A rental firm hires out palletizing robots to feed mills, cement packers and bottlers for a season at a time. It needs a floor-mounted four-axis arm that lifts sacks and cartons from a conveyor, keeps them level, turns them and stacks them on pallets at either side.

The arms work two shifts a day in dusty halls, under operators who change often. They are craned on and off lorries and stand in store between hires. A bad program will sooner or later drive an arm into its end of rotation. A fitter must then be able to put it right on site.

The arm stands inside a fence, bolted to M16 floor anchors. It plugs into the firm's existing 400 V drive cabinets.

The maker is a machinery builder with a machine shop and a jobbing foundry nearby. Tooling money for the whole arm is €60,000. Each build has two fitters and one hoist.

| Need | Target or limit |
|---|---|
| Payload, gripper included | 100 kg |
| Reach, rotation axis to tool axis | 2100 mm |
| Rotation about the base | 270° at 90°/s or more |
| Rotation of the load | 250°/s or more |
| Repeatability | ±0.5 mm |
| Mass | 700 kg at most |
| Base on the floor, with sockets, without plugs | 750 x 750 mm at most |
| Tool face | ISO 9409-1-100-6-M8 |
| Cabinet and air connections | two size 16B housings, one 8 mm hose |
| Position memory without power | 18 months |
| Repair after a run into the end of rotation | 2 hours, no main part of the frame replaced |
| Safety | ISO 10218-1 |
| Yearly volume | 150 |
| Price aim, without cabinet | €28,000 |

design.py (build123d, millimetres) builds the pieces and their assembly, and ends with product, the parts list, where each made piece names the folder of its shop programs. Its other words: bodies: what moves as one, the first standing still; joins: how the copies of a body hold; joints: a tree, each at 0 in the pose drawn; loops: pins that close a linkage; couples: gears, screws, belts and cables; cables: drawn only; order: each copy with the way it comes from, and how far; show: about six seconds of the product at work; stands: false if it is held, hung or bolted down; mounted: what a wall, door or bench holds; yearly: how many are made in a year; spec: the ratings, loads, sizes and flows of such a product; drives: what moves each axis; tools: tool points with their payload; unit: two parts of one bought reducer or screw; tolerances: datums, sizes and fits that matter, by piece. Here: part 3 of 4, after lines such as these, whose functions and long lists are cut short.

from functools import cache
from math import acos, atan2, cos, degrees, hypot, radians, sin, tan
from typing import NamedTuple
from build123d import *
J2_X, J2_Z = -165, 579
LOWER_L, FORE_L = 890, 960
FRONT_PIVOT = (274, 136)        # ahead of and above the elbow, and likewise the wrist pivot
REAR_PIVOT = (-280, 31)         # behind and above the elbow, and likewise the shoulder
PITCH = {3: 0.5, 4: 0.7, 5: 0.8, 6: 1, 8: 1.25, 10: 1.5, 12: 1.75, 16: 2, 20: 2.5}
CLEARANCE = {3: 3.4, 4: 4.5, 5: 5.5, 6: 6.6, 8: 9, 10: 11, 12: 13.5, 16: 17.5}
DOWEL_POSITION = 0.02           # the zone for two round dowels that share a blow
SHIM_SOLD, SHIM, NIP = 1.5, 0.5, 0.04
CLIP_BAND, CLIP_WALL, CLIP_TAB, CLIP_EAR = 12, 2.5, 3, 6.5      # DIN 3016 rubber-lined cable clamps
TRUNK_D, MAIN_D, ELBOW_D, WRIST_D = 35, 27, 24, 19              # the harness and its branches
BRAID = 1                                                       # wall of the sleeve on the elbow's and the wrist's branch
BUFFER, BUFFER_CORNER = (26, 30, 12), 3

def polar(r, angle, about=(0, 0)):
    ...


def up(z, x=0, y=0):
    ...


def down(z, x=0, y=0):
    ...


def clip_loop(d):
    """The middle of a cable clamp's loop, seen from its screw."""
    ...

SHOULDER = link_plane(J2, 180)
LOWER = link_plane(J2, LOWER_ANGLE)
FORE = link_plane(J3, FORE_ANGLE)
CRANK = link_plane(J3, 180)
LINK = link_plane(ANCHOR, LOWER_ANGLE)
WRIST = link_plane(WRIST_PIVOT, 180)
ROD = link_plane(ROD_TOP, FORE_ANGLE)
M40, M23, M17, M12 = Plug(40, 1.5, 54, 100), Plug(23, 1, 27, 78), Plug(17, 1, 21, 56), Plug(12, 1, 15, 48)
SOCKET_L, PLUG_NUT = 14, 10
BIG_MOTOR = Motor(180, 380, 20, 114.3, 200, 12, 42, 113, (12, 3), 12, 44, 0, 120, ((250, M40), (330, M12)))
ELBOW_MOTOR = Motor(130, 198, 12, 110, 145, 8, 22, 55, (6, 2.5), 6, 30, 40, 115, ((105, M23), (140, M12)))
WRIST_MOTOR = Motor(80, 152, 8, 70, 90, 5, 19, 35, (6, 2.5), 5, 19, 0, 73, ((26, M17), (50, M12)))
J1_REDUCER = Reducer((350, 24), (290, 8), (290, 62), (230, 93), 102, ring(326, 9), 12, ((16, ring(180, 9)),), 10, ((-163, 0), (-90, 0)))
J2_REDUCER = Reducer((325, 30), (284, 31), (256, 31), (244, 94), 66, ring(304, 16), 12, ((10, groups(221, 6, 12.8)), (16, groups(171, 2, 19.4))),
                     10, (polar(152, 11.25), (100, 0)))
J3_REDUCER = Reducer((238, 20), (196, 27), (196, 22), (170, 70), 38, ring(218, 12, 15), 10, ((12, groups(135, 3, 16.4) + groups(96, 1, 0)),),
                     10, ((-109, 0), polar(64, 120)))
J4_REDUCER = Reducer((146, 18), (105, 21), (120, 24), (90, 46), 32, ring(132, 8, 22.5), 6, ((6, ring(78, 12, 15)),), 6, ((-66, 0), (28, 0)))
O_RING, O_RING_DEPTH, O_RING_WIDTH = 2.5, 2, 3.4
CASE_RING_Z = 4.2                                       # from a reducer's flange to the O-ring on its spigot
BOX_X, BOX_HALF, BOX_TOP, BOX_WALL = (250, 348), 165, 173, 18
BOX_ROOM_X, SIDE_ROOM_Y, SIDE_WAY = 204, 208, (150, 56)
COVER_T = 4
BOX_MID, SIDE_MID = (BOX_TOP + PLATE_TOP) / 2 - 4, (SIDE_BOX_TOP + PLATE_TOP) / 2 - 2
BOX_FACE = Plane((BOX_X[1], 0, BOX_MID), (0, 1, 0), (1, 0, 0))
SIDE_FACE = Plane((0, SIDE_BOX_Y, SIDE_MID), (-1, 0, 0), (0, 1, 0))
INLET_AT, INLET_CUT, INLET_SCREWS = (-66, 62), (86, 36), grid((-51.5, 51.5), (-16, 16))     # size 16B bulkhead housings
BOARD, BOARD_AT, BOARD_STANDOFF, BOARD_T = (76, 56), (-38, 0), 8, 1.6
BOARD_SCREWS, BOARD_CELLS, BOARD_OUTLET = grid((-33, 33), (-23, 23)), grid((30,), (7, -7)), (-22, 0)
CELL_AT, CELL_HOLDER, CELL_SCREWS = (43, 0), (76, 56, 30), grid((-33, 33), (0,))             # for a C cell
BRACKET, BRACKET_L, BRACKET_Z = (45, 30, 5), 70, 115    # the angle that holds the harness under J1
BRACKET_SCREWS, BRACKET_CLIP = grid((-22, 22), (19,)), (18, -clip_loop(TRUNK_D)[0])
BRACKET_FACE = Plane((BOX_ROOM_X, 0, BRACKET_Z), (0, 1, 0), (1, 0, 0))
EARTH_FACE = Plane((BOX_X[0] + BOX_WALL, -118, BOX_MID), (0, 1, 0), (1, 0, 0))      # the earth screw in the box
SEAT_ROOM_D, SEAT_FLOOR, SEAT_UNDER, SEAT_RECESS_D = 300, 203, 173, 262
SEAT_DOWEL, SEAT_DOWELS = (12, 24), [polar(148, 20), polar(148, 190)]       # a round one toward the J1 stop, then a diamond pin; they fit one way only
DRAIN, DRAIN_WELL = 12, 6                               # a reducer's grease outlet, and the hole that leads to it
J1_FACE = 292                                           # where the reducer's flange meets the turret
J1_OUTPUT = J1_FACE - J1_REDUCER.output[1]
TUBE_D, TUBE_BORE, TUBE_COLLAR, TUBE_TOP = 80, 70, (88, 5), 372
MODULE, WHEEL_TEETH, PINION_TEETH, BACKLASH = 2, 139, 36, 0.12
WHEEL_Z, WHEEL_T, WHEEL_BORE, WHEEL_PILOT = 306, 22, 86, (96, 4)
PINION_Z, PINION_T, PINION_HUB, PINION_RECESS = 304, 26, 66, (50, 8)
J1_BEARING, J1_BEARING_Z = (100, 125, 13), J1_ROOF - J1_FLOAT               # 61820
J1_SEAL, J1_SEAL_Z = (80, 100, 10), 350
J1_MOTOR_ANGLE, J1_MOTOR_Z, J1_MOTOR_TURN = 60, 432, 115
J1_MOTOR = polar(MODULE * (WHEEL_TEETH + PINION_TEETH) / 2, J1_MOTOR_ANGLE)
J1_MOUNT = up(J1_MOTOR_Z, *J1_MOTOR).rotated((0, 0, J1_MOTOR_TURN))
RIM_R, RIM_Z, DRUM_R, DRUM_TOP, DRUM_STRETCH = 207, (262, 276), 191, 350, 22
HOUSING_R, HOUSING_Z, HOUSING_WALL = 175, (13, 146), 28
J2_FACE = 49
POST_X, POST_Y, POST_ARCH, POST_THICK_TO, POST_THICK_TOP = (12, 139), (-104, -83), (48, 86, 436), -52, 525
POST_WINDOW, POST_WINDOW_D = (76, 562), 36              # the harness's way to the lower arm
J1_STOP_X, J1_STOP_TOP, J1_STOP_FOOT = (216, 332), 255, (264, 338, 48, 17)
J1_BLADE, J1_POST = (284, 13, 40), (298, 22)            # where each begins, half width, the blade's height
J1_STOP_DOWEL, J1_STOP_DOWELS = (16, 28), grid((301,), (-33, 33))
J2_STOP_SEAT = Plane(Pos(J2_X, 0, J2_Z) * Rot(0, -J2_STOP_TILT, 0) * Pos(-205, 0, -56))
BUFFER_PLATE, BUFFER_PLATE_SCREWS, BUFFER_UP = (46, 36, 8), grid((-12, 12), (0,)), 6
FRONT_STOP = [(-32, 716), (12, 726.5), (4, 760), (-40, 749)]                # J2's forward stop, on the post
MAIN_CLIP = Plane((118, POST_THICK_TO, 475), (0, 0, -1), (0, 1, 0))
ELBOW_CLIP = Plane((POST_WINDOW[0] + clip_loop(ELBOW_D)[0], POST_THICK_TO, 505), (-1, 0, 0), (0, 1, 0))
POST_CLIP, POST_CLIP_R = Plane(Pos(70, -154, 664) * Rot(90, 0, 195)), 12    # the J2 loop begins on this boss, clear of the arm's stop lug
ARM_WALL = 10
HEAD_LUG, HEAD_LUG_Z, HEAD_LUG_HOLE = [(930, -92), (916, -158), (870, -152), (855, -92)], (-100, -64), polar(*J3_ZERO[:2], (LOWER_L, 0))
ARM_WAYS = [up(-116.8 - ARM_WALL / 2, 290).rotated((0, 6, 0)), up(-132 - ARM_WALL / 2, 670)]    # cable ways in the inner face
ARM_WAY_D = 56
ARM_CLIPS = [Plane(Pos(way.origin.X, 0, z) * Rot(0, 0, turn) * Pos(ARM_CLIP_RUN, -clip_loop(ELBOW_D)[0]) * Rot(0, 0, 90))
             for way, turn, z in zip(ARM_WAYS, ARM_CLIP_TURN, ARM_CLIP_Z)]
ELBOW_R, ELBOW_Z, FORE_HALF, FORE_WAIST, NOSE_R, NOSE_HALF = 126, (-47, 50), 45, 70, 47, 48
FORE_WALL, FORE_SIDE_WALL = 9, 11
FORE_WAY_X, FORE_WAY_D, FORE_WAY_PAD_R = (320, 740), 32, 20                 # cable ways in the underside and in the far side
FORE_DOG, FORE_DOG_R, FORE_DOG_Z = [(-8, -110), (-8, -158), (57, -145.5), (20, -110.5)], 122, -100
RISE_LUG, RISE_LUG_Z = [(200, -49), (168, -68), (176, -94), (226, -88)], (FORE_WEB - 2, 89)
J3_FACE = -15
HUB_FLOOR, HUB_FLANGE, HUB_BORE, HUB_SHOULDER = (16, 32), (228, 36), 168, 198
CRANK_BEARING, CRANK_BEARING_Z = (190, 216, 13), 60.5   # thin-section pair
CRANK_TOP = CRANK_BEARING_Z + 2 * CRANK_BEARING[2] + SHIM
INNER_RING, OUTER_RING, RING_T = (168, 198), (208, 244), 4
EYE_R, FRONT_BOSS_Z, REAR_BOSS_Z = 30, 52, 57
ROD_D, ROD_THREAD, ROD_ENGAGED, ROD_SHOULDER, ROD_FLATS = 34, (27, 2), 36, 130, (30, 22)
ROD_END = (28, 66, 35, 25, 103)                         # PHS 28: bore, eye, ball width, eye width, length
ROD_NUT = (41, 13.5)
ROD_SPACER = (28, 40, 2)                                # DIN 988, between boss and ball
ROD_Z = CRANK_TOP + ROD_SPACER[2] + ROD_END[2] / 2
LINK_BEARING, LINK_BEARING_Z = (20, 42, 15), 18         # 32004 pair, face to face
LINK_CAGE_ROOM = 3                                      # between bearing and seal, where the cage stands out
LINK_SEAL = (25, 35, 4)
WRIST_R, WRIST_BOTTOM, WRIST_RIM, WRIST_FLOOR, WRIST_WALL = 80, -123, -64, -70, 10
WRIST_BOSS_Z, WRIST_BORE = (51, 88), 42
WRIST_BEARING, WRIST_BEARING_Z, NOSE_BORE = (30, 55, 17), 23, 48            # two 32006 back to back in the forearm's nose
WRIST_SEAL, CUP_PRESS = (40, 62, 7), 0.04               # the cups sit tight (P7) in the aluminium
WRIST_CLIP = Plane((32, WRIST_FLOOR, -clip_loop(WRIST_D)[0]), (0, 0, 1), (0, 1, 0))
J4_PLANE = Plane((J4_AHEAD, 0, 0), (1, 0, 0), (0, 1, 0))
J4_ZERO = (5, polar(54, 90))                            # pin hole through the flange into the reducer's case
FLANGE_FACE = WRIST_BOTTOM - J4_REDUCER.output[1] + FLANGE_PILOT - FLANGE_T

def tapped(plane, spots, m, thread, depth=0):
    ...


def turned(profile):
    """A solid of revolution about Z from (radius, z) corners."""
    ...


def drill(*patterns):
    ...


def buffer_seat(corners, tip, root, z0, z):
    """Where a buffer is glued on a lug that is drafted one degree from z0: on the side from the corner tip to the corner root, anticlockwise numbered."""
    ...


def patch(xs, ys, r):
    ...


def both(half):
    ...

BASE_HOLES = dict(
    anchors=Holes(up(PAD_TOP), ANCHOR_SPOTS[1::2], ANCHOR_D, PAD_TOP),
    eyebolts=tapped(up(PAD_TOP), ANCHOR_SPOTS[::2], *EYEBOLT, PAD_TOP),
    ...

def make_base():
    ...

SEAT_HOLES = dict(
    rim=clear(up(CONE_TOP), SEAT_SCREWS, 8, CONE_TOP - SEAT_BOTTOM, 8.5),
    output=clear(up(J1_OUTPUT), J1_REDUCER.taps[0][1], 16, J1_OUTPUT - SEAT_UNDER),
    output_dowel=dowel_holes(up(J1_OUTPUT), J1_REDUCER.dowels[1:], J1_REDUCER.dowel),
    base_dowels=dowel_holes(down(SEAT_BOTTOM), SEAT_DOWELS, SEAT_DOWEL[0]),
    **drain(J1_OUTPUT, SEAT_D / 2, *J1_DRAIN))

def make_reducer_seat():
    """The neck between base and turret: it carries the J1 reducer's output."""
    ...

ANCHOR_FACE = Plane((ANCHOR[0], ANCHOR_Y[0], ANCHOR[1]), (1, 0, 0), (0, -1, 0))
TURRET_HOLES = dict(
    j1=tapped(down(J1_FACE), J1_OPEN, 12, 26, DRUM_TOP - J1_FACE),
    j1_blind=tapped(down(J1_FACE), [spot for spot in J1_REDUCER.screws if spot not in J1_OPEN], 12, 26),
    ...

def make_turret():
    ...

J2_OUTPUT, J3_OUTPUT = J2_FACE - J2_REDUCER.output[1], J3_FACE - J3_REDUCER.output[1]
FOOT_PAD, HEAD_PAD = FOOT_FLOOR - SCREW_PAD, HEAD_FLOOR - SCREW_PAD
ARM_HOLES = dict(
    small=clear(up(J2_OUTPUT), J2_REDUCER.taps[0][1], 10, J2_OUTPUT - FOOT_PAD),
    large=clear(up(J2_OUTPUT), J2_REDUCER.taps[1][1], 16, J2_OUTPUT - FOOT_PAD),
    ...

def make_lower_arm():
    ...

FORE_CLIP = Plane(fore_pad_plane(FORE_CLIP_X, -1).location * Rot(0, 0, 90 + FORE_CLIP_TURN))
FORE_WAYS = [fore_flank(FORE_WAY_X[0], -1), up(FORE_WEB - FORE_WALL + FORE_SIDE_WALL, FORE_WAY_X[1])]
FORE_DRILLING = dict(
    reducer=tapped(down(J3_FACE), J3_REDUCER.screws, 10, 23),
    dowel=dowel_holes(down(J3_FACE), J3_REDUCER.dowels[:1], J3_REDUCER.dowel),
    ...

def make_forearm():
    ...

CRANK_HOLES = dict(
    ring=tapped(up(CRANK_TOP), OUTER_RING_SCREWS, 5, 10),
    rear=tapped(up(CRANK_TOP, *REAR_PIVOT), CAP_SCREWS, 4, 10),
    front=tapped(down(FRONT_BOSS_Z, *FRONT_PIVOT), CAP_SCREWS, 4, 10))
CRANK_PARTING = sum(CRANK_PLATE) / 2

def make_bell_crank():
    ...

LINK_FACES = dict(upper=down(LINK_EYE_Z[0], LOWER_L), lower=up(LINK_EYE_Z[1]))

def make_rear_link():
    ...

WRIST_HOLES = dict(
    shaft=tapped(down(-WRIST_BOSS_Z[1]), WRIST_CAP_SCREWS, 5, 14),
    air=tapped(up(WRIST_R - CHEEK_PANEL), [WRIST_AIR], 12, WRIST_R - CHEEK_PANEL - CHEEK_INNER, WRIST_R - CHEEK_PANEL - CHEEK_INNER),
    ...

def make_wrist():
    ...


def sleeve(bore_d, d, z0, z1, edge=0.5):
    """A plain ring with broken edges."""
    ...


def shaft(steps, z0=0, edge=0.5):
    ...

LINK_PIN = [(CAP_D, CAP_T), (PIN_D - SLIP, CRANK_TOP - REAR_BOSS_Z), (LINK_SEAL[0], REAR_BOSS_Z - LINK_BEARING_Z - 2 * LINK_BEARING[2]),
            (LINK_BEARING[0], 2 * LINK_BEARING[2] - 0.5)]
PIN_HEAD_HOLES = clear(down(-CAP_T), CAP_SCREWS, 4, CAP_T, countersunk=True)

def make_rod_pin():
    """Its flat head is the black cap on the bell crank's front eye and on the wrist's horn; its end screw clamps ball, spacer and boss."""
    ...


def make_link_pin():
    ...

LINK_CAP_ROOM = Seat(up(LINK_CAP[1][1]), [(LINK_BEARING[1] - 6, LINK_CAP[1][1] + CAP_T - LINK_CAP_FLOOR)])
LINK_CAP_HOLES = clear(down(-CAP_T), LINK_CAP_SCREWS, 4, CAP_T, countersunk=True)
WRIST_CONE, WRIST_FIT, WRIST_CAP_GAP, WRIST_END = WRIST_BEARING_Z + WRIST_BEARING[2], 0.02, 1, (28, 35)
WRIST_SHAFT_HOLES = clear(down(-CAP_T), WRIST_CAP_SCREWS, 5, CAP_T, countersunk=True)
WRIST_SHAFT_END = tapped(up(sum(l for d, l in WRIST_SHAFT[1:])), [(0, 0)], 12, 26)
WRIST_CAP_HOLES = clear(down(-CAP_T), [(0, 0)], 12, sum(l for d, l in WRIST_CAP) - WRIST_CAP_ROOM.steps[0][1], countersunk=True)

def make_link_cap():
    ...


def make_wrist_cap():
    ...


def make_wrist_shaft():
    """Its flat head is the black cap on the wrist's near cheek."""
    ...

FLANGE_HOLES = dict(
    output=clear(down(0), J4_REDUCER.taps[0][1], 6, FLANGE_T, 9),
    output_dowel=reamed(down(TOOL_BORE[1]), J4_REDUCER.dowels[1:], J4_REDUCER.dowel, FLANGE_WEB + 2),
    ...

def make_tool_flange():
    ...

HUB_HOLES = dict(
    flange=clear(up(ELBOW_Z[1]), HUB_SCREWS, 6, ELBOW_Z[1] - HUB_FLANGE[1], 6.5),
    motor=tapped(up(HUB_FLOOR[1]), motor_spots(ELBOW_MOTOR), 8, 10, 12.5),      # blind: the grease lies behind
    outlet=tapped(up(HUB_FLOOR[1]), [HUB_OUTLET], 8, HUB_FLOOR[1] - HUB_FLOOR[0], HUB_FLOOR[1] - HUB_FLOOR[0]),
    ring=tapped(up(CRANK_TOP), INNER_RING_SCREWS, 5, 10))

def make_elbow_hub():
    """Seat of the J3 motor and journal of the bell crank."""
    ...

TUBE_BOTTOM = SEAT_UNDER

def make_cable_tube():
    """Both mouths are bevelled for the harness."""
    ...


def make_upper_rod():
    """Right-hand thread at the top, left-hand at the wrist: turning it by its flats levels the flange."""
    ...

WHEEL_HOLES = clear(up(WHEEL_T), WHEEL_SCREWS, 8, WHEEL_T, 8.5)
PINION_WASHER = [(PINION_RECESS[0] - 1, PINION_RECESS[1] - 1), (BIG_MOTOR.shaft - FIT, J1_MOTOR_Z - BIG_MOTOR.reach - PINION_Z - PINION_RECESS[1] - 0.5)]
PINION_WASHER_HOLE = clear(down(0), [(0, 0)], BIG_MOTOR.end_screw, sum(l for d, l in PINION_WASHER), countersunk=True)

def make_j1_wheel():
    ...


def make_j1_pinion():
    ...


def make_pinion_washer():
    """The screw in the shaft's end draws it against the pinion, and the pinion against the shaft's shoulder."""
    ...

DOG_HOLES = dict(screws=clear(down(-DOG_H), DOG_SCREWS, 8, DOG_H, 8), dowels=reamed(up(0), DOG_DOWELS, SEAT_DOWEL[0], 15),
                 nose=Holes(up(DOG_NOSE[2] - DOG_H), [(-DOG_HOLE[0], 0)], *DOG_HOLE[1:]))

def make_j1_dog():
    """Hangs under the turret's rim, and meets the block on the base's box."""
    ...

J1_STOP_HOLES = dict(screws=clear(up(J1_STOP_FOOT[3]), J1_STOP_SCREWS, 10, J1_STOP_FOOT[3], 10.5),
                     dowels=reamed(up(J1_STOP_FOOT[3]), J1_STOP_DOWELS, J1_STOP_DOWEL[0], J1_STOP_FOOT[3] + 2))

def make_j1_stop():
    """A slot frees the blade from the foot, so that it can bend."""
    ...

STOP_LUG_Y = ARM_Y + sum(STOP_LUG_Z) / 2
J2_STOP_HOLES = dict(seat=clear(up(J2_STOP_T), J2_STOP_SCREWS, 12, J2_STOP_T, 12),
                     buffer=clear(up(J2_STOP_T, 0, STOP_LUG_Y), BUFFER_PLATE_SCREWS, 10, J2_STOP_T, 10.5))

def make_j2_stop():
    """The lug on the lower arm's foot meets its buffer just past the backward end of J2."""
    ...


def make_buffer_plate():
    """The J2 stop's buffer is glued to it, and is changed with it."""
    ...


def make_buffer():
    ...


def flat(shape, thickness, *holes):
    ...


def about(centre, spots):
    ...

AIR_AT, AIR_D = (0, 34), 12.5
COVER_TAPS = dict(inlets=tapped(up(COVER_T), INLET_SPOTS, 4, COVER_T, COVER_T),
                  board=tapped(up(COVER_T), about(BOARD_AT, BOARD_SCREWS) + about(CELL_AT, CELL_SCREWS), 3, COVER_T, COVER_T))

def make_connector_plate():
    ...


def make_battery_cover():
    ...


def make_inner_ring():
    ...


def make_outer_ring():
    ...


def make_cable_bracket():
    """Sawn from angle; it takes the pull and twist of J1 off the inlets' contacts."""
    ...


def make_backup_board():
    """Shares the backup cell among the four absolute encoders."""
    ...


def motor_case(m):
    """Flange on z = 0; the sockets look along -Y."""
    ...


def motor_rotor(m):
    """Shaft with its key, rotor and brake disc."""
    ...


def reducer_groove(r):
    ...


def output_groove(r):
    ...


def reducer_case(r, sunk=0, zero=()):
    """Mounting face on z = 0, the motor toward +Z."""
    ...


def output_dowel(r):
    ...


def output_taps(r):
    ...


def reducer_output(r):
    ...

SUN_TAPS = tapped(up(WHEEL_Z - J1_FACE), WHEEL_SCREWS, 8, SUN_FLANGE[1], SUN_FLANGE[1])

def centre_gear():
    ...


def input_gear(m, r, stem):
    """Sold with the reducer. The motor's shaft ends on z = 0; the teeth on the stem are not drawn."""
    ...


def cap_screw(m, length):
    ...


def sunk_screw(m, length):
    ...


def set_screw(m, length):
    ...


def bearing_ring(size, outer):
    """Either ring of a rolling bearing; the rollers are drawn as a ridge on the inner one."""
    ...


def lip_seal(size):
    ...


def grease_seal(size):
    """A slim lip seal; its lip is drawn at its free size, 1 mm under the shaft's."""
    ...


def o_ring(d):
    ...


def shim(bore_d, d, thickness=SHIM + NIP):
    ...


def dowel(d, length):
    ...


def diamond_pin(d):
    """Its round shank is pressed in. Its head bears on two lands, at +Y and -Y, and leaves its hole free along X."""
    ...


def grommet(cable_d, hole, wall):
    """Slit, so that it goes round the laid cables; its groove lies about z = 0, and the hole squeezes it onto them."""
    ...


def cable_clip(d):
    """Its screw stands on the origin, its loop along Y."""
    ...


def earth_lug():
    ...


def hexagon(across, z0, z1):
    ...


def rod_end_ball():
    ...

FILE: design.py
def rod_end_eye():
    """The eye lies about Z, the shank along +X."""
    d, eye, _, width, length = ROD_END
    with BuildPart() as end:
        Cylinder(eye / 2, width)
        fillet(end.edges().filter_by(GeomType.CIRCLE), 7)
        add(Rot(0, 90, 0) * turned([(0, eye / 2 - 7), (width / 2 - 1, eye / 2 - 7), (18.5, eye / 2 + 6), (18.5, length), (0, length)]))
        add(Rot(0, 90, 0) * hexagon(ROD_NUT[0], length - 24, length))
        Sphere(0.86 * d + 0.03, mode=Mode.SUBTRACT)
        add(Rot(0, 90, 0) * shaft([(ROD_THREAD[0], ROD_ENGAGED + 14)], length - ROD_ENGAGED - 12), mode=Mode.SUBTRACT)
    return end.part


def rod_nut():
    with BuildPart() as nut:
        add(hexagon(ROD_NUT[0], 0, ROD_NUT[1]))
        Cylinder(ROD_THREAD[0] / 2, 3 * ROD_NUT[1], mode=Mode.SUBTRACT)
    return nut.part


def grease_nipple():
    with BuildPart() as nipple:
        add(shaft([(8, 7), (5, 6), (6.5, 4)], -6))
        add(hexagon(9, 0, 4))
    return nipple.part


def standoff():
    with BuildPart() as post:
        add(hexagon(5.5, 0, BOARD_STANDOFF))
        add(shaft([(3, COVER_T + 1)], -COVER_T, 0.3))
        drill(tapped(up(BOARD_STANDOFF), [(0, 0)], 3, 6, 6))
    return post.part


@cache
def motor_plug(p):
    """Coupling nut, body and cable gland."""
    with BuildPart() as plug:
        add(shaft([(p.d, 0.3 * p.length), (0.9 * p.d, 0.45 * p.length), (0.75 * p.d, 0.25 * p.length)]))
        Cylinder(p.thread / 2, 2 * PLUG_NUT, mode=Mode.SUBTRACT)
    return plug.part


def inlet():
    with BuildPart() as housing:
        add(flat(patch(both(57), both(22), 4), 4, (INLET_SCREWS, CLEARANCE[4])))
        extrude(patch(both(46), both(21), 5), 28)
        extrude(patch(both(INLET_CUT[0] / 2 - 1), both(INLET_CUT[1] / 2 - 1), 3), -16)
        with BuildSketch(Plane.XY.offset(28)):
            RectangleRounded(82, 32, 3)
        extrude(amount=-14, mode=Mode.SUBTRACT)
    return housing.part


def air_union():
    with BuildPart() as union:
        add(shaft([(12, 30)], -16))
        add(hexagon(17, 0, 6))
        Cylinder(3, 60, mode=Mode.SUBTRACT)
    return union.part


def cell_holder():
    with BuildPart() as holder:
        add(flat(patch(both(CELL_HOLDER[0] / 2), both(CELL_HOLDER[2] / 2), 2), 2, (CELL_SCREWS, CLEARANCE[3])))
        extrude(patch(both(CELL_HOLDER[1] / 2), both(CELL_HOLDER[2] / 2), 2), CELL_HOLDER[2])
    return holder.part


# ================================================================ where things sit
def place(plane, z=0, x=0, y=0):
    return plane.location * Pos(x, y, z)


def over(frame, holes, grip):
    """Places of the screws for these tapped holes, their heads grip above the face."""
    return [frame * holes.plane.location * Pos(x, y, grip) for x, y in holes.spots]


def through(frame, holes):
    """Places of the screws that enter these clearance holes."""
    return over(frame, holes, -holes.counterbore[1] if holes.counterbore else 0)


def seated(frame, holes):
    """Places of the dowels that are pressed into these holes."""
    return over(frame, holes, 1 - holes.depth)


def clocked(at, centre):
    """A diamond pin's place, turned so that its lands stand square to the line to the centre."""
    toward = (at.inverse() * centre).position
    return at * Rot(0, 0, degrees(atan2(toward.Y, toward.X)))


FLIP = Rot(180, 0, 0)
FLOOR = Location()
TO_J4 = WRIST.location * J4_PLANE.location
MOTOR_AT = [J1_MOUNT.location, place(SHOULDER, HOUSING_Z[1]) * Rot(0, 0, 270), place(FORE, HUB_FLOOR[1]), TO_J4 * Pos(0, 0, WRIST_FLOOR) * Rot(0, 0, 270)]
MOTORS = [BIG_MOTOR, BIG_MOTOR, ELBOW_MOTOR, WRIST_MOTOR]
REDUCERS = [J1_REDUCER, J2_REDUCER, J3_REDUCER, J4_REDUCER]
CASE_AT = [Pos(0, 0, J1_FACE), place(SHOULDER, J2_FACE), place(FORE, J3_FACE), TO_J4 * Pos(0, 0, WRIST_BOTTOM)]
OUTPUT_AT = [CASE_AT[0], place(LOWER, J2_FACE), place(LOWER, J3_FACE, LOWER_L), CASE_AT[3]]
OUTPUT_RING_AT = [at * Pos(0, 0, O_RING_DEPTH / 2 - r.output[1]) for at, r in zip(OUTPUT_AT, REDUCERS)]
GEAR_AT = [at * Pos(0, 0, -m.reach) for at, m in zip(MOTOR_AT, MOTORS)]
STEMS = [0, 55, 39, 40]
WHEEL_TURN = Rot(0, 0, J1_MOTOR_ANGLE)
WHEEL_AT = Pos(0, 0, WHEEL_Z) * WHEEL_TURN
PINION_TURN = Rot(0, 0, J1_MOTOR_ANGLE + 180 / PINION_TEETH)
PINION_AT = Pos(*J1_MOTOR, PINION_Z) * PINION_TURN
FLANGE_AT = TO_J4 * Pos(0, 0, FLANGE_FACE)
ROD_PIN_AT = [place(frame, FRONT_BOSS_Z, *FRONT_PIVOT) for frame in (CRANK, WRIST)]
LINK_PIN_AT = [place(CRANK, CRANK_TOP, *REAR_PIVOT) * FLIP, ANCHOR_FACE.location * FLIP]
LINK_CAP_AT = [LINK.location * face.location * FLIP for face in LINK_FACES.values()]
LINK_JOURNAL = sum(l for d, l in LINK_PIN[1:3])
LINK_BEARING_AT = [at * Pos(0, 0, LINK_JOURNAL + k * LINK_BEARING[2]) for at in LINK_PIN_AT for k in (0, 1)]
LINK_WASHER_AT = [at * Pos(0, 0, LINK_JOURNAL + 2 * LINK_BEARING[2]) for at in LINK_PIN_AT]
NOSE_SIDES = [place(FORE, 0, FORE_L), place(FORE, 0, FORE_L) * FLIP]
WRIST_SHAFT_AT = place(WRIST, -WRIST_BOSS_Z[1])
WRIST_CAP_AT = place(WRIST, WRIST_BOSS_Z[1] + WRIST_CAP_GAP - NIP) * FLIP
PINION_WASHER_AT = PINION_AT * Pos(0, 0, PINION_RECESS[1] - PINION_WASHER[0][1])
MOTOR_RING_AT = [at * Pos(0, 0, -O_RING_DEPTH / 2) for at in MOTOR_AT]
CASE_DOWEL_AT = seated(FLOOR, TURRET_HOLES["j1_dowel"]) + seated(FLOOR, TURRET_HOLES["j2_dowel"])
CASE_DOWEL_AT += seated(FORE.location, FORE_DRILLING["dowel"]) + seated(WRIST.location, WRIST_HOLES["dowel"])
CASE_DOWEL_AT = [clocked(at, centre) for at, centre in zip(CASE_DOWEL_AT, CASE_AT)]
OUTPUT_DOWEL_AT = [clocked(seated(at, output_dowel(r))[0], at) for at, r in zip(OUTPUT_AT, REDUCERS)]
SEAT_DOWEL_AT = seated(FLOOR, BASE_HOLES["seat_dowels"])
ROD_AXIS = place(ROD, ROD_Z) * Rot(0, 90, 0)
ROD_END_AT = [place(ROD, ROD_Z), place(ROD, ROD_Z, FORE_L) * Rot(0, 0, 180)]
ROD_WASHER_AT = [at * Pos(0, 0, ROD_Z + ROD_END[2] / 2 - FRONT_BOSS_Z) for at in ROD_PIN_AT]
PLUG_AT = [at * Plane((0, PLUG_NUT - m.frame / 2 - SOCKET_L, z), (1, 0, 0), (0, -1, 0)).location for at, m in zip(MOTOR_AT, MOTORS) for z, _ in m.plugs]
PLUGS = [plug for m in MOTORS for _, plug in m.plugs]
BOARD_PLACE = place(SIDE_FACE, -BOARD_STANDOFF, *BOARD_AT) * FLIP
BRACKET_AT = Pos(BRACKET_FACE.origin)
CLIP_AT = [BRACKET_AT * Plane((*BRACKET_CLIP, 0), (0, 1, 0), (0, 0, -1)).location, MAIN_CLIP.location, ELBOW_CLIP.location, POST_CLIP.location,
           *[LOWER.location * plane.location for plane in ARM_CLIPS], FORE.location * FORE_CLIP.location, WRIST.location * WRIST_CLIP.location]
ARM_GROMMET_AT = [LOWER.location * plane.location for plane in ARM_WAYS]
FORE_GROMMET_AT = [FORE.location * place(plane, -FORE_SIDE_WALL / 2) for plane in FORE_WAYS]
NIPPLE_AT = over(FLOOR, TURRET_HOLES["j1_grease"], 0) + over(FLOOR, TURRET_HOLES["j2_grease"], 0) + over(WRIST.location, WRIST_HOLES["grease"], 0)
PORT_PLUG_AT = over(FORE.location, HUB_HOLES["outlet"], 0) + over(FORE.location, FORE_DRILLING["grease"], -3) + over(FLANGE_AT, FLANGE_HOLES["drain"], -1)
DRAIN_PLUG_AT = over(FLOOR, SEAT_HOLES["drain"], -2) + over(LOWER.location, ARM_HOLES["foot_drain"], -2)
BUFFER_PLATE_AT = place(J2_STOP_SEAT, -BUFFER_PLATE[2], 0, STOP_LUG_Y)
# two for J1; J2 backward and forward; J3 folded, stretched and raised
BUFFER_AT = [Plane((J1_STOP_X[0] + BUFFER[0] / 2, side * J1_BLADE[1], J1_STOP_TOP - 19), (1, 0, 0), (0, side, 0)).location for side in (-1, 1)]
BUFFER_AT += [BUFFER_PLATE_AT * Pos(BUFFER_UP, 0) * FLIP, Plane.XZ.location * buffer_seat(FRONT_STOP, 1, 0, -POST_Y[0] - 2, -STOP_LUG_Y).location]
BUFFER_AT += [FORE.location * buffer_seat(FORE_DOG, tip, root, 0, sum(HEAD_LUG_Z) / 2).location for tip, root in ((1, 0), (2, 3))]
BUFFER_AT += [FORE.location * buffer_seat(RISE_LUG, 0, 1, RISE_LUG_Z[0], CRANK_PARTING).location]

if __name__ == "__main__":
    big_case, big_rotor, buffer, nipple, post = motor_case(BIG_MOTOR), motor_rotor(BIG_MOTOR), make_buffer(), grease_nipple(), standoff()
    rod_pin, link_pin, link_cap, elbow_clip = make_rod_pin(), make_link_pin(), make_link_cap(), cable_clip(ELBOW_D)
    arm_grommet, fore_grommet = grommet(ELBOW_D, ARM_WAY_D, ARM_WALL), grommet(WRIST_D - 2 * BRAID, FORE_WAY_D, FORE_SIDE_WALL)
    eye, ball, nut, socket, union = rod_end_eye(), rod_end_ball(), rod_nut(), inlet(), air_union()
    assembly = Compound(children=[
        FLOOR * make_base(),  # Base-1
        FLOOR * make_reducer_seat(),  # Reducer seat-1
        *[at * cap_screw(8, 20) for at in through(FLOOR, SEAT_HOLES["rim"])],  # Seat screw
        SEAT_DOWEL_AT[0] * dowel(*SEAT_DOWEL),  # Seat dowel-1
        clocked(SEAT_DOWEL_AT[1], SEAT_DOWEL_AT[0]) * diamond_pin(SEAT_DOWEL[0]),  # Seat pin-1
        *[at * set_screw(DRAIN, 12) for at in DRAIN_PLUG_AT],  # Drain plug
        Pos(0, 0, TUBE_BOTTOM) * make_cable_tube(),  # Cable tube-1
        BRACKET_AT * make_cable_bracket(),  # Cable bracket-1
        *[at * cap_screw(6, 16) for at in over(FLOOR, BASE_HOLES["bracket"], BRACKET[2])],  # Bracket screw
        CLIP_AT[0] * cable_clip(TRUNK_D),  # Trunk cable clamp-1
        CLIP_AT[0] * Pos(0, 0, CLIP_TAB) * cap_screw(5, 8),  # Trunk clamp screw-1
        EARTH_FACE.location * earth_lug(),  # Earth lug-1
        place(EARTH_FACE, 1) * cap_screw(6, 10),  # Earth screw-1
        BOX_FACE.location * make_connector_plate(),  # Connector plate-1
        place(BOX_FACE, COVER_T, INLET_AT[0]) * socket,  # Inlet-1
        place(BOX_FACE, COVER_T, INLET_AT[1]) * inlet(),  # Signal inlet-1
        *[at * cap_screw(4, 8) for at in over(BOX_FACE.location, COVER_TAPS["inlets"], 4)],  # Inlet screw
        place(BOX_FACE, COVER_T, *AIR_AT) * union,  # Air union-1
        place(BOX_FACE, -6, *AIR_AT) * (hexagon(18, 0, 6) - Cylinder(6, 20)),  # Union nut-1
        SIDE_FACE.location * make_battery_cover(),  # Battery cover-1
        *[at * cap_screw(5, 12) for name in ("plate", "cover") for at in over(FLOOR, BASE_HOLES[name], COVER_T)],  # Cover screw
        *[place(SIDE_FACE, 0, *spot) * FLIP * post for spot in about(BOARD_AT, BOARD_SCREWS)],  # Standoff
        BOARD_PLACE * make_backup_board(),  # Backup board-1
        *[BOARD_PLACE * Pos(*spot, BOARD_T) * cap_screw(3, 6) for spot in BOARD_SCREWS],  # Board screw
        place(SIDE_FACE, 0, *CELL_AT) * FLIP * cell_holder(),  # Backup cell-1
        *[place(SIDE_FACE, -2, *spot) * FLIP * cap_screw(3, 6) for spot in about(CELL_AT, CELL_SCREWS)],  # Cell screw
        Pos(0, 0, BOX_TOP) * make_j1_stop(),  # J1 stop-1
        *[at * cap_screw(10, 20) for at in through(Pos(0, 0, BOX_TOP), J1_STOP_HOLES["screws"])],  # J1 stop screw
        *[at * dowel(*J1_STOP_DOWEL) for at in seated(FLOOR, BASE_HOLES["stop_dowels"])],  # Stop dowel
        *[at * buffer for at in BUFFER_AT],  # Buffer

        CASE_AT[0] * reducer_case(J1_REDUCER),  # J1 reducer case-1
        OUTPUT_AT[0] * reducer_output(J1_REDUCER),  # J1 reducer output-1
        CASE_AT[0] * WHEEL_TURN * centre_gear(),  # J1 centre gear-1
        CASE_AT[0] * Pos(0, 0, CASE_RING_Z) * o_ring(reducer_groove(J1_REDUCER)),  # J1 case ring-1
        OUTPUT_RING_AT[0] * o_ring(output_groove(J1_REDUCER)),  # J1 output ring-1
        *[at * cap_screw(16, 55) for at in over(OUTPUT_AT[0], output_taps(J1_REDUCER)[0], J1_OUTPUT - SEAT_UNDER)],  # J1 output screw
        *[at * cap_screw(12, 45) for name in ("j1", "j1_blind") for at in over(FLOOR, TURRET_HOLES[name], J1_REDUCER.flange[1])],  # J1 case screw
        *[at * diamond_pin(10) for at in CASE_DOWEL_AT[:3]],  # Case dowel
        *[at * diamond_pin(10) for at in OUTPUT_DOWEL_AT[:3]],  # Output dowel
        WHEEL_AT * make_j1_wheel(),  # J1 wheel-1
        *[at * cap_screw(8, 25) for at in through(WHEEL_AT, WHEEL_HOLES)],  # Wheel screw
        Pos(0, 0, J1_BEARING_Z) * bearing_ring(J1_BEARING, False),  # Wheel bearing inner-1
        Pos(0, 0, J1_BEARING_Z) * bearing_ring(J1_BEARING, True),  # Wheel bearing outer-1
        Pos(0, 0, J1_SEAL_Z) * lip_seal(J1_SEAL),  # Tube seal-1
        FLOOR * make_turret(),  # Turret-1
        *[at * big_case for at in MOTOR_AT[:2]],  # Main motor
        Pos(*J1_MOTOR, J1_MOTOR_Z) * PINION_TURN * big_rotor,  # Main rotor-1
        MOTOR_AT[1] * big_rotor,  # Main rotor-2
        *[at * o_ring(BIG_MOTOR.ring) for at in MOTOR_RING_AT[:2]],  # Main motor ring
        *[at * cap_screw(12, 35) for name in ("j1_motor", "j2_motor") for at in over(FLOOR, TURRET_HOLES[name], BIG_MOTOR.flange)],  # Main motor screw
        PINION_AT * make_j1_pinion(),  # J1 pinion-1
        PINION_WASHER_AT * make_pinion_washer(),  # Pinion washer-1
        through(PINION_WASHER_AT, PINION_WASHER_HOLE)[0] * sunk_screw(12, 40),  # Pinion screw-1
        Pos(0, 0, RIM_Z[0]) * make_j1_dog(),  # J1 dog-1
        *[at * cap_screw(8, 50) for at in through(Pos(0, 0, RIM_Z[0]), DOG_HOLES["screws"])],  # Dog screw
        *[at * dowel(*SEAT_DOWEL) for at in seated(Pos(0, 0, RIM_Z[0]), DOG_HOLES["dowels"])],  # Dog dowel
        J2_STOP_SEAT.location * make_j2_stop(),  # J2 stop-1
        *[at * cap_screw(12, 35) for at in through(J2_STOP_SEAT.location, J2_STOP_HOLES["seat"])],  # J2 stop screw
        BUFFER_PLATE_AT * make_buffer_plate(),  # Buffer plate-1
        *[at * cap_screw(10, 25) for at in through(J2_STOP_SEAT.location, J2_STOP_HOLES["buffer"])],  # Buffer screw
        *[at * nipple for at in NIPPLE_AT],  # Grease nipple
        *[at * set_screw(8, 8) for at in PORT_PLUG_AT],  # Port plug
        CLIP_AT[1] * cable_clip(MAIN_D),  # Main cable clamp-1
        *[at * elbow_clip for at in CLIP_AT[2:7]],  # Elbow cable clamp
        CLIP_AT[7] * cable_clip(WRIST_D),  # Wrist cable clamp-1
        *[at * Pos(0, 0, CLIP_TAB) * cap_screw(5, 10) for at in CLIP_AT[1:]],  # Clamp screw

        CASE_AT[1] * reducer_case(J2_REDUCER),  # J2 reducer case-1
        OUTPUT_AT[1] * reducer_output(J2_REDUCER),  # J2 reducer output-1
        GEAR_AT[1] * input_gear(BIG_MOTOR, J2_REDUCER, STEMS[1]),  # J2 input gear-1
        GEAR_AT[1] * Pos(0, 0, -STEMS[1]) * FLIP * cap_screw(12, 80),  # J2 gear screw-1
        CASE_AT[1] * Pos(0, 0, CASE_RING_Z) * o_ring(reducer_groove(J2_REDUCER)),  # J2 case ring-1
        OUTPUT_RING_AT[1] * o_ring(output_groove(J2_REDUCER)),  # J2 output ring-1
        *[at * cap_screw(12, 50) for at in over(FLOOR, TURRET_HOLES["j2"], J2_REDUCER.flange[1])],  # J2 case screw
        LOWER.location * make_lower_arm(),  # Lower arm-1
        *[at * cap_screw(10, 65) for at in over(OUTPUT_AT[1], output_taps(J2_REDUCER)[0], J2_OUTPUT - FOOT_PAD)],  # Foot screw
        *[at * cap_screw(16, 80) for at in over(OUTPUT_AT[1], output_taps(J2_REDUCER)[1], J2_OUTPUT - FOOT_PAD)],  # Foot bolt

        *[at * cap_screw(12, 60) for at in over(OUTPUT_AT[2], output_taps(J3_REDUCER)[0], J3_OUTPUT - HEAD_PAD)],  # Head screw
        over(LOWER.location, ARM_HOLES["grease"], -2)[0] * set_screw(10, 10),  # Grease plug-1
        *[at * arm_grommet for at in ARM_GROMMET_AT],  # Arm grommet

        FORE.location * make_forearm(),  # Forearm-1
        *[at * fore_grommet for at in FORE_GROMMET_AT],  # Forearm grommet
        CASE_AT[2] * reducer_case(J3_REDUCER),  # J3 reducer case-1
        OUTPUT_AT[2] * reducer_output(J3_REDUCER),  # J3 reducer output-1
        GEAR_AT[2] * input_gear(ELBOW_MOTOR, J3_REDUCER, STEMS[2]),  # J3 input gear-1
        GEAR_AT[2] * Pos(0, 0, -STEMS[2]) * FLIP * cap_screw(6, 50),  # J3 gear screw-1
        CASE_AT[2] * Pos(0, 0, CASE_RING_Z) * o_ring(reducer_groove(J3_REDUCER)),  # J3 case ring-1
        OUTPUT_RING_AT[2] * o_ring(output_groove(J3_REDUCER)),  # J3 output ring-1
        *[at * cap_screw(10, 40) for at in over(FORE.location, FORE_DRILLING["reducer"], J3_REDUCER.flange[1])],  # J3 case screw
        FORE.location * make_elbow_hub(),  # Elbow hub-1
        place(FORE, HUB_FLANGE[1] - O_RING_DEPTH / 2) * o_ring(CRANK_BEARING[0]),  # Hub ring-1
        *[at * cap_screw(6, 20) for at in through(FORE.location, HUB_HOLES["flange"])],  # Hub screw
        MOTOR_AT[2] * motor_case(ELBOW_MOTOR),  # J3 motor-1
        MOTOR_AT[2] * motor_rotor(ELBOW_MOTOR),  # J3 rotor-1
        MOTOR_RING_AT[2] * o_ring(ELBOW_MOTOR.ring),  # J3 motor ring-1
        *[at * cap_screw(8, 20) for at in over(FORE.location, HUB_HOLES["motor"], ELBOW_MOTOR.flange)],  # J3 motor screw
        CRANK.location * make_bell_crank(),  # Bell crank-1
        *[place(FORE, CRANK_BEARING_Z + k * CRANK_BEARING[2]) * bearing_ring(CRANK_BEARING, False) for k in (0, 1)],  # Crank bearing inner
        *[place(FORE, CRANK_BEARING_Z + k * CRANK_BEARING[2]) * bearing_ring(CRANK_BEARING, True) for k in (0, 1)],  # Crank bearing outer
        place(FORE, CRANK_TOP - SHIM - NIP) * shim(CRANK_BEARING[0], INNER_RING[1]),  # Inner shim-1
        place(CRANK, CRANK_TOP - SHIM - NIP) * shim(OUTER_RING[0], CRANK_BEARING[1]),  # Outer shim-1
        place(FORE, CRANK_TOP) * make_inner_ring(),  # Inner ring-1
        place(CRANK, CRANK_TOP) * make_outer_ring(),  # Outer ring-1
        *[at * cap_screw(5, 12) for at in over(FORE.location, HUB_HOLES["ring"], RING_T) + over(CRANK.location, CRANK_HOLES["ring"], RING_T)],  # Ring screw

        LINK.location * make_rear_link(),  # Rear link-1
        *[at * link_pin for at in LINK_PIN_AT],  # Link pin
        *[at * bearing_ring(LINK_BEARING, False) for at in LINK_BEARING_AT],  # Link bearing inner
        *[at * bearing_ring(LINK_BEARING, True) for at in LINK_BEARING_AT],  # Link bearing outer
        *[at * sleeve(8.4, 24, 0, 2, 0) for at in LINK_WASHER_AT],  # Link washer
        *[at * Pos(0, 0, 2) * cap_screw(8, 16) for at in LINK_WASHER_AT],  # Link screw
        *[at * Pos(0, 0, LINK_JOURNAL - LINK_CAGE_ROOM) * FLIP * grease_seal(LINK_SEAL) for at in LINK_PIN_AT],  # Link seal
        *[at * Pos(0, 0, -NIP) * shim(LINK_CAP_ROOM.steps[0][0], LINK_BEARING[1]) for at in LINK_WASHER_AT],  # Link shim
        *[at * link_cap for at in LINK_CAP_AT],  # Link cap
        *[at * sunk_screw(4, 10) for cap in LINK_CAP_AT for at in through(cap, LINK_CAP_HOLES)],  # Link cap screw
        *[at * rod_pin for at in ROD_PIN_AT],  # Rod pin
        *[at * sunk_screw(4, 12) for pin in LINK_PIN_AT + ROD_PIN_AT for at in through(pin, PIN_HEAD_HOLES)],  # Pin screw
        *[at * Pos(0, 0, CRANK_TOP - FRONT_BOSS_Z) * sleeve(*ROD_SPACER[:2], 0, ROD_SPACER[2], 0) for at in ROD_PIN_AT],  # Rod spacer
        ROD_AXIS * make_upper_rod(),  # Upper rod-1
        *[at * eye for at in ROD_END_AT],  # Rod end
        *[at * ball for at in ROD_END_AT],  # Rod end ball
        *[at * Rot(0, 90, 0) * Pos(0, 0, ROD_END[4]) * nut for at in ROD_END_AT],  # Rod nut
        *[at * sleeve(13, 37, 0, 3, 0) for at in ROD_WASHER_AT],  # Rod washer
        *[at * Pos(0, 0, 3) * cap_screw(12, 20) for at in ROD_WASHER_AT],  # Rod screw

        WRIST.location * make_wrist(),  # Wrist-1
        WRIST_SHAFT_AT * make_wrist_shaft(),  # Wrist shaft-1
        *[at * sunk_screw(5, 16) for at in through(WRIST_SHAFT_AT, WRIST_SHAFT_HOLES)],  # Shaft screw
        *[at * Pos(0, 0, NOSE_HALF - WRIST_SEAL[2]) * lip_seal(WRIST_SEAL) for at in NOSE_SIDES],  # Wrist seal
        *[at * Pos(0, 0, WRIST_BEARING_Z) * bearing_ring(WRIST_BEARING, False) for at in NOSE_SIDES],  # Wrist bearing inner
        *[at * Pos(0, 0, WRIST_BEARING_Z) * bearing_ring(WRIST_BEARING, True) for at in NOSE_SIDES],  # Wrist bearing outer
        over(WRIST_SHAFT_AT, WRIST_SHAFT_END, 0)[0] * shim(13, WRIST_END[0] - 1, SHIM - NIP),  # Wrist shim-1
        WRIST_CAP_AT * make_wrist_cap(),  # Wrist cap-1
        through(WRIST_CAP_AT, WRIST_CAP_HOLES)[0] * sunk_screw(12, 40),  # Wrist cap screw-1
        over(WRIST.location, WRIST_HOLES["air"], 0)[0] * union,  # Air union-2
        CASE_AT[3] * reducer_case(J4_REDUCER, 6.5, J4_ZERO),  # J4 reducer case-1
        OUTPUT_AT[3] * reducer_output(J4_REDUCER),  # J4 reducer output-1
        GEAR_AT[3] * input_gear(WRIST_MOTOR, J4_REDUCER, STEMS[3]),  # J4 input gear-1
        GEAR_AT[3] * Pos(0, 0, -STEMS[3]) * FLIP * cap_screw(5, 50),  # J4 gear screw-1
        CASE_AT[3] * Pos(0, 0, CASE_RING_Z) * o_ring(reducer_groove(J4_REDUCER)),  # J4 case ring-1
        OUTPUT_RING_AT[3] * o_ring(output_groove(J4_REDUCER)),  # J4 output ring-1
        *[at * cap_screw(6, 25) for at in over(WRIST.location, WRIST_HOLES["reducer"], J4_REDUCER.flange[1] - 6.5)],  # J4 case screw
        *[at * diamond_pin(6) for at in (CASE_DOWEL_AT[3], OUTPUT_DOWEL_AT[3])],  # J4 dowel
        MOTOR_AT[3] * motor_case(WRIST_MOTOR),  # J4 motor-1
        MOTOR_AT[3] * motor_rotor(WRIST_MOTOR),  # J4 rotor-1
        MOTOR_RING_AT[3] * o_ring(WRIST_MOTOR.ring),  # J4 motor ring-1
        *[at * cap_screw(5, 16) for at in over(WRIST.location, WRIST_HOLES["motor"], WRIST_MOTOR.flange)],  # J4 motor screw
        FLANGE_AT * make_tool_flange(),  # Tool flange-1
        *[at * cap_screw(6, 25) for at in through(FLANGE_AT, FLANGE_HOLES["output"])],  # Flange screw
        *[at * motor_plug(M40) for at in PLUG_AT[0:4:2]],  # Motor plug
        PLUG_AT[4] * motor_plug(M23),  # J3 plug-1
        PLUG_AT[6] * motor_plug(M17),  # J4 plug-1
        *[at * motor_plug(M12) for at in PLUG_AT[1::2]],  # Encoder plug
    ])


# ================================================================ the product
RED, BLACK, DARK = "#e8231c paint", "#2b2b2d paint", "blackened steel"
SIDEWAYS, UP, DOWN, NEAR, FAR = [0, 1, 0], [0, 0, 1], [0, 0, -1], [0, -1, 0], [0, 1, 0]
STOP_WAY = list(J2_STOP_SEAT.z_dir)


def xyz(v):
    return [round(c, 3) for c in (v.position if isinstance(v, Location) else v)]


def axis_of(at):
    return xyz(at.z_axis.direction)


def copies(name, last, first=1):
    return [f"{name}-{k}" for k in range(first, last + 1)]


def one(*names):
    return [f"{name}-1" for name in names]


def made(folder, material, finish, **more):
    return {"folder": folder, "material": material, "finish": finish, **more}


def bought(name, finish, grams, material="steel", **more):
    return {"bought": name, "finish": finish, "material": material, "grams": grams, **more}


def screw(size, standard="ISO4762"):
    return {"bought": f"{standard} {size}", "finish": DARK}


def thread(male, d, pitch, start, end):
    return {"male": male, "d": d, "pitch": pitch, "from": xyz(start), "to": xyz(end)}


def threads(*patterns):
    return [thread(False, h.tap, PITCH[h.tap], h.plane.from_local_coords((x, y, 0)), h.plane.from_local_coords((x, y, -h.thread)))
            for h in patterns for x, y in h.spots]


def sealing_ring(d):
    return bought(f"O-ring {d} x {O_RING}", "black rubber", round(d / 50, 1), "rubber NBR")


def motor_pieces(case, rotor, name, m, grams):
    sockets = [thread(True, p.thread, p.pitch, *[(0, along - m.frame / 2 - SOCKET_L, z) for along in (0, PLUG_NUT)]) for z, p in m.plugs]
    return {case: bought(name, BLACK, 0.75 * grams, threads=sockets),
            rotor: bought(name, "steel", 0.25 * grams, threads=threads(tapped(down(-m.reach), [(0, 0)], m.end_screw, 2.5 * m.end_screw)))}


def plug_piece(name, p, grams):
    return bought(f"keyed circular {name}, with coupling nut and cable gland", "black plastic", grams, "zinc", threads=[thread(False, p.thread, p.pitch, (0, 0, 0), (0, 0, PLUG_NUT))])


def reducer_pieces(joint, gear, name, r, grams, **more):
    return {f"{joint} reducer case": bought(name, RED, 0.38 * grams), f"{joint} reducer output": bought(name, RED, 0.6 * grams, threads=threads(*output_taps(r))),
            f"{joint} {gear}": bought(name, "steel", 0.02 * grams, **more),
            f"{joint} case ring": sealing_ring(reducer_groove(r)), f"{joint} output ring": sealing_ring(output_groove(r))}


def bearing_pieces(piece, name, grams):
    return {f"{piece} bearing {side}": bought(name, "steel", grams / 2) for side in ("inner", "outer")}


def dowel_pair(holes):
    """Both holes are reamed in one set-up, and gauged as a pair."""
    return [{"at": xyz(holes.plane.from_local_coords((x, y, -holes.depth / 2))), "size": "H7", "position": DOWEL_POSITION} for x, y in holes.spots]


def hinge(name, carrier, moves, at, axis, **more):
    return {"name": name, "type": "hinge", "on": carrier, "moves": moves, "at": xyz(at), "axis": axis, **more}


def put(names, way=None, travel=0):
    names = [names] if isinstance(names, str) else names
    return {"put": names, "from": way, "travel": travel} if way else {"put": names}


def back(way):
    return [-c for c in way]


# The cabinet, which is left out, holds the isolator, the fuses, the four servo drives, the 24 V supply, the contactors and the two-channel
# stop circuit
# Rails:  drive outputs, 3 x 400 V: J1 and J2 17 A (peak 42)         power inlet, 70 A contacts; M40 plugs, 70 A
#                                   J3 6 A (peak 15), J4 3 A (peak 9)  power inlet, 16 A contacts; M23 plug, 30 A, and M17 plug, 14 A
#         brakes, 24 V from the drives' brake outputs: 1.2 A, 1.2 A, 0.8 A, 0.4 A                    signal inlet, power cables
#         encoders and thermistors, 5 V 0.2 A each from the drives                                   signal inlet, M12 plugs
#         backup, 3.6 V 0.4 mA while the drives are off (two years from one cell): cell, backup board, signal inlet, encoder cables.
#         The board has a second cell socket, so that the new cell is plugged in before the old one comes off.
# Earth:  from the power inlet to the base's own screw, and by a core in each power cable to the motor, which is screwed to a bare face of its link.
# Cables: for each motor one power cable (4 cores with earth, 2 brake cores; 4, 4, 1.5 and 0.75 mm2) and one shielded encoder cable, all rated for
#         torsion. An air hose, 0.6 MPa, runs from the connector plate to the wrist. The harness is made and tested on the bench, with its plugs,
#         the inlets and the bracket. It is fed in from the base, the largest plug first, and then clamps and slit grommets are closed round it.
#         At each joint it has a loop in a braided sleeve, held at both ends, as long as the joint's whole range needs.
def way(body, frame, at, heading):
    return body, (frame * Pos(at)).position, (frame * Plane((0, 0, 0), z_dir=heading).location).z_axis.direction


def through_clip(body, at, d, sense):
    return way(body, at, clip_loop(d), (0, sense, 0))


def on_arm(at, heading):
    return way("lower arm", LOWER.location, at, heading)


def on_forearm(at, heading):
    return way("forearm", FORE.location, at, heading)


X, Y, Z = (1, 0, 0), (0, 1, 0), (0, 0, 1)
TRUNK = [through_clip("base", CLIP_AT[0], TRUNK_D, -1), way("base", FLOOR, (105, 0, 95), back(X)),
         way("base", FLOOR, (0, 0, 190), Z), way("turret", FLOOR, (0, 0, TUBE_TOP + 6), Z)]
TO_MAIN = [through_clip("turret", CLIP_AT[1], MAIN_D, -1), way("turret", FLOOR, (215, -5, 470), (1, 0.7, 0.2))]
TO_J1 = [way("turret", FLOOR, (325, 190, 540), (0.2, 1, 0.6)), way("turret", FLOOR, (335, 266, 635), Z)]
TO_J2 = [way("turret", FLOOR, (280, 190, 520), Y), way("turret", FLOOR, (165, 335, J2_Z), (-1, 0.1, 0))]
THROUGH_POST = [through_clip("turret", CLIP_AT[2], ELBOW_D, 1), way("turret", FLOOR, (POST_WINDOW[0], -95, POST_WINDOW[1]), back(Y))]
J2_LOOP = [through_clip("turret", CLIP_AT[3], ELBOW_D, -1), on_arm((256, 179, 0), (0.9, 0.4, 1)), on_arm((370, 241, 90), (1, 0.4, 0.2)),
           on_arm((501, 243, 27), (0.4, -0.5, -1)), on_arm((447, 145, -72), (-1, -0.8, -0.4)), through_clip("lower arm", CLIP_AT[4], ELBOW_D, 1)]
IN_ARM = [way("lower arm", ARM_GROMMET_AT[0], (0, 0, 0), back(Z)), on_arm((360, 0, -195), X), on_arm((605, 0, -200), X), way("lower arm", ARM_GROMMET_AT[1], (0, 0, 0), Z)]
J3_LOOP = [through_clip("lower arm", CLIP_AT[5], ELBOW_D, -1), on_arm((544, -145, -100), (-1, 0.1, -0.1)), on_arm((438, -40, -112), (-0.1, 1, 0)),
           on_arm((508, 95, -106), (1, 0.6, 0.2)), on_arm((654, 90, -56), (1, -0.8, 0.7)), through_clip("forearm", CLIP_AT[6], ELBOW_D, -1)]
TO_ELBOW = [*THROUGH_POST, *J2_LOOP, *IN_ARM, *J3_LOOP]
TO_J3 = [on_forearm((235, -160, 68), (0, -0.8, 0.6)), on_forearm((175, -205, 115), (-1, -0.1, 0.3)), on_forearm((55, -205, 140), (-1, 0, 0.2))]
IN_FOREARM = [way("forearm", FORE_GROMMET_AT[0], (0, 0, 0), back(Z)), on_forearm((FORE_WAY_X[0] + 40, -34, 0), (1, 0.1, 0)), on_forearm((FORE_WAY_X[1] - 42, 0, -12), X),
              way("forearm", FORE_GROMMET_AT[1], (0, 0, 0), Z)]
WRIST_LOOP = [way("forearm", FORE_GROMMET_AT[1], (0, 0, FORE_SIDE_WALL), Z), on_forearm((761, -53, 159), (0.6, -1, 0.7)), on_forearm((851, -142, 151), (1, -0.4, -0.8)),
              way("wrist", WRIST.location, (-90, -81, 51), (1, 0.2, -0.9)), through_clip("wrist", CLIP_AT[7], WRIST_D, 1)]
TO_WRIST = [on_forearm((284, -122, 22), (1, 0.05, -0.35)), *IN_FOREARM, *WRIST_LOOP]


def lanes(sizes, d, start=0):
    """Places of cables that lie round the inside of a clamp."""
    shares = [size / (d - size) for size in sizes]
    return [polar((d - size) / 2, start + 360 * (sum(shares[:k]) + shares[k] / 2) / sum(shares)) for k, size in enumerate(sizes)]


def cable(d, finish, start, runs, end):
    """From a fitting, along each run of ways in a lane of its own, into a fitting."""
    points = [[start[0], xyz(start[1]), axis_of(start[1])]]
    across, before = Vector(Y), runs[0][0][0][2] if runs else None
    for ways, lane in runs:
        for body, at, heading in ways:
            across -= (before + heading) * across.dot(heading) / (1 + before.dot(heading))
            points.append([body, xyz(at + across * lane[0] + heading.cross(across) * lane[1]), xyz(heading)])
            before = heading
    return {"d": d, "finish": finish, "through": points + [[end[0], xyz(end[1]), back(axis_of(end[1]))]]}


def braid(d, ways):
    return {"d": d, "finish": "black plastic", "through": [[body, xyz(at), xyz(heading)] for body, at, heading in ways]}


def from_inlet(k, lane, y=0):
    return "base", place(BOX_FACE, COVER_T - 16, INLET_AT[k] + 20 * lane - 30, y) * FLIP


def plug_end(k):
    return ("turret", "turret", "forearm", "wrist")[k // 2], PLUG_AT[k] * Pos(0, 0, PLUGS[k].length)


CABLE_D, HOSE_D = [13, 7, 13, 7, 10, 7, 8, 7], 8        # power and encoder, J1 to J4
TRUNK_LANES, MAIN_LANES = lanes(CABLE_D, TRUNK_D) + [(0, 0)], lanes(CABLE_D[:4], MAIN_D)
ELBOW_LANES, WRIST_LANES = lanes(CABLE_D[4:] + [HOSE_D], ELBOW_D - 2 * BRAID), lanes(CABLE_D[6:] + [HOSE_D], WRIST_D - 2 * BRAID, 200)
RUNS = [[(TO_MAIN + onward, lane)] for onward, lane in zip((TO_J1, TO_J1, TO_J2, TO_J2), MAIN_LANES)]
RUNS += [[(TO_ELBOW + TO_J3, lane)] for lane in ELBOW_LANES[:2]] + [[(TO_ELBOW, a), (TO_WRIST, b)] for a, b in zip(ELBOW_LANES[2:], WRIST_LANES)]
CABLES = [
    *[cable(d, "black rubber", from_inlet(k % 2, k // 2 if k % 2 else 3 - k // 2), [(TRUNK, TRUNK_LANES[k]), *RUNS[k]], plug_end(k)) for k, d in enumerate(CABLE_D)],
    cable(HOSE_D, "black plastic", ("base", place(BOX_FACE, COVER_T - 16, *AIR_AT) * FLIP), [(TRUNK, TRUNK_LANES[8]), *RUNS[8]],
          ("wrist", over(WRIST.location, WRIST_HOLES["air"], -16)[0] * FLIP)),
    cable(4, "green plastic", from_inlet(0, 0, 11), [([way("base", EARTH_FACE.location, (6, 38, 22), (-0.1, 0, -1))], (0, 0))],
          ("base", EARTH_FACE.location * Plane((0, 20, 3.5), z_dir=Y).location)),
    cable(3, "black rubber", ("base", place(SIDE_FACE, -CELL_HOLDER[2], *CELL_AT) * FLIP), [], ("base", BOARD_PLACE * Pos(*BOARD_CELLS[0], BOARD_T))),
    cable(5, "black rubber", ("base", BOARD_PLACE * Pos(*BOARD_OUTLET, BOARD_T)),
          [([way("base", FLOOR, (0, y, SIDE_MID - 10), back(Y)) for y in (SIDE_ROOM_Y - 4, 170)] + [way("base", FLOOR, (x, 62, 85), X) for x in (130, 250)], (0, 0))],
          from_inlet(1, 2, -11)),
    braid(ELBOW_D, J2_LOOP), braid(ELBOW_D, J3_LOOP), braid(WRIST_D, WRIST_LOOP)]

product = {
    "name": "Four-axis palletizing robot, 100 kg, 2100 mm",
    "yearly": 150,
    "pieces": {
        "Base": made("base", "ductile iron", RED),
        "Reducer seat": made("reducer_seat", "ductile iron", RED),
        "Turret": made("turret", "ductile iron", RED),
        "Lower arm": made("lower_arm", "ductile iron", RED),
        "Forearm": made("forearm", "aluminium A356", RED),
        "Bell crank": made("bell_crank", "ductile iron", RED),
        "Rear link": made("rear_link", "ductile iron", RED),
        "Wrist": made("wrist", "aluminium A356", RED),
        "Upper rod": made("upper_rod", "steel C45", RED),
        "Elbow hub": made("elbow_hub", "steel C45", DARK),
        "Inner ring": made("inner_ring", "mild steel S235", DARK),
        "Outer ring": made("outer_ring", "mild steel S235", DARK),
        "Rod pin": made("rod_pin", "alloy steel 42CrMo4", DARK),
        "Link pin": made("link_pin", "alloy steel 42CrMo4", DARK),
        "Link cap": made("link_cap", "steel C45", DARK),
        "Wrist cap": made("wrist_cap", "alloy steel 42CrMo4", DARK),
        "Wrist shaft": made("wrist_shaft", "alloy steel 42CrMo4", DARK),
        "Tool flange": made("tool_flange", "steel C45", DARK),
        "Cable tube": made("cable_tube", "steel C45", DARK),
        "J1 wheel": made("j1_wheel", "alloy steel 42CrMo4", "steel"),
        "J1 pinion": made("j1_pinion", "alloy steel 42CrMo4", "steel"),
        "Pinion washer": made("pinion_washer", "steel C45", DARK),
        "J1 dog": made("j1_dog", "steel C45", DARK),
        "J1 stop": made("j1_stop", "mild steel S235", DARK),
        "J2 stop": made("j2_stop", "steel C45", DARK),
        "Buffer": made("buffer", "rubber NBR", "black rubber"),
        "Buffer plate": made("buffer_plate", "mild steel S235", DARK),
        "Cable bracket": made("cable_bracket", "mild steel S235", DARK),
        "Connector plate": made("connector_plate", "mild steel S235", RED),
        "Battery cover": made("battery_cover", "mild steel S235", RED),
        "Backup board": made("backup_board", "FR4", "green plastic"),

        **motor_pieces("Main motor", "Main rotor", "AC servo motor 400 V 5.5 kW 35 N m, 3000 rpm at most, 180 frame, with 24 V brake of 44 N m and absolute encoder", BIG_MOTOR, 34000),
        **motor_pieces("J3 motor", "J3 rotor", "AC servo motor 400 V 1.8 kW 11.5 N m, 3000 rpm at most, 130 frame, with 24 V brake of 19 N m and absolute encoder", ELBOW_MOTOR, 10500),
        **motor_pieces("J4 motor", "J4 rotor", "AC servo motor 400 V 750 W 2.4 N m, 6000 rpm at most, 80 frame, with 24 V brake of 2.4 N m and absolute encoder", WRIST_MOTOR, 3200),
        **reducer_pieces("J1", "centre gear", "hollow cycloidal reducer, size 200C, 34.86:1, with main bearings", J1_REDUCER, 52000, threads=threads(SUN_TAPS)),
        **reducer_pieces("J2", "input gear", "cycloidal reducer, size 320E, 171:1, with main bearings", J2_REDUCER, 44300),
        **reducer_pieces("J3", "input gear", "cycloidal reducer, size 160N, 156:1, with main bearings", J3_REDUCER, 20000),
        **reducer_pieces("J4", "input gear", "cycloidal reducer, size 20E, 81:1, with main bearings", J4_REDUCER, 4700),
        **bearing_pieces("Wheel", "ball bearing 61820, 100 x 125 x 13", 310),
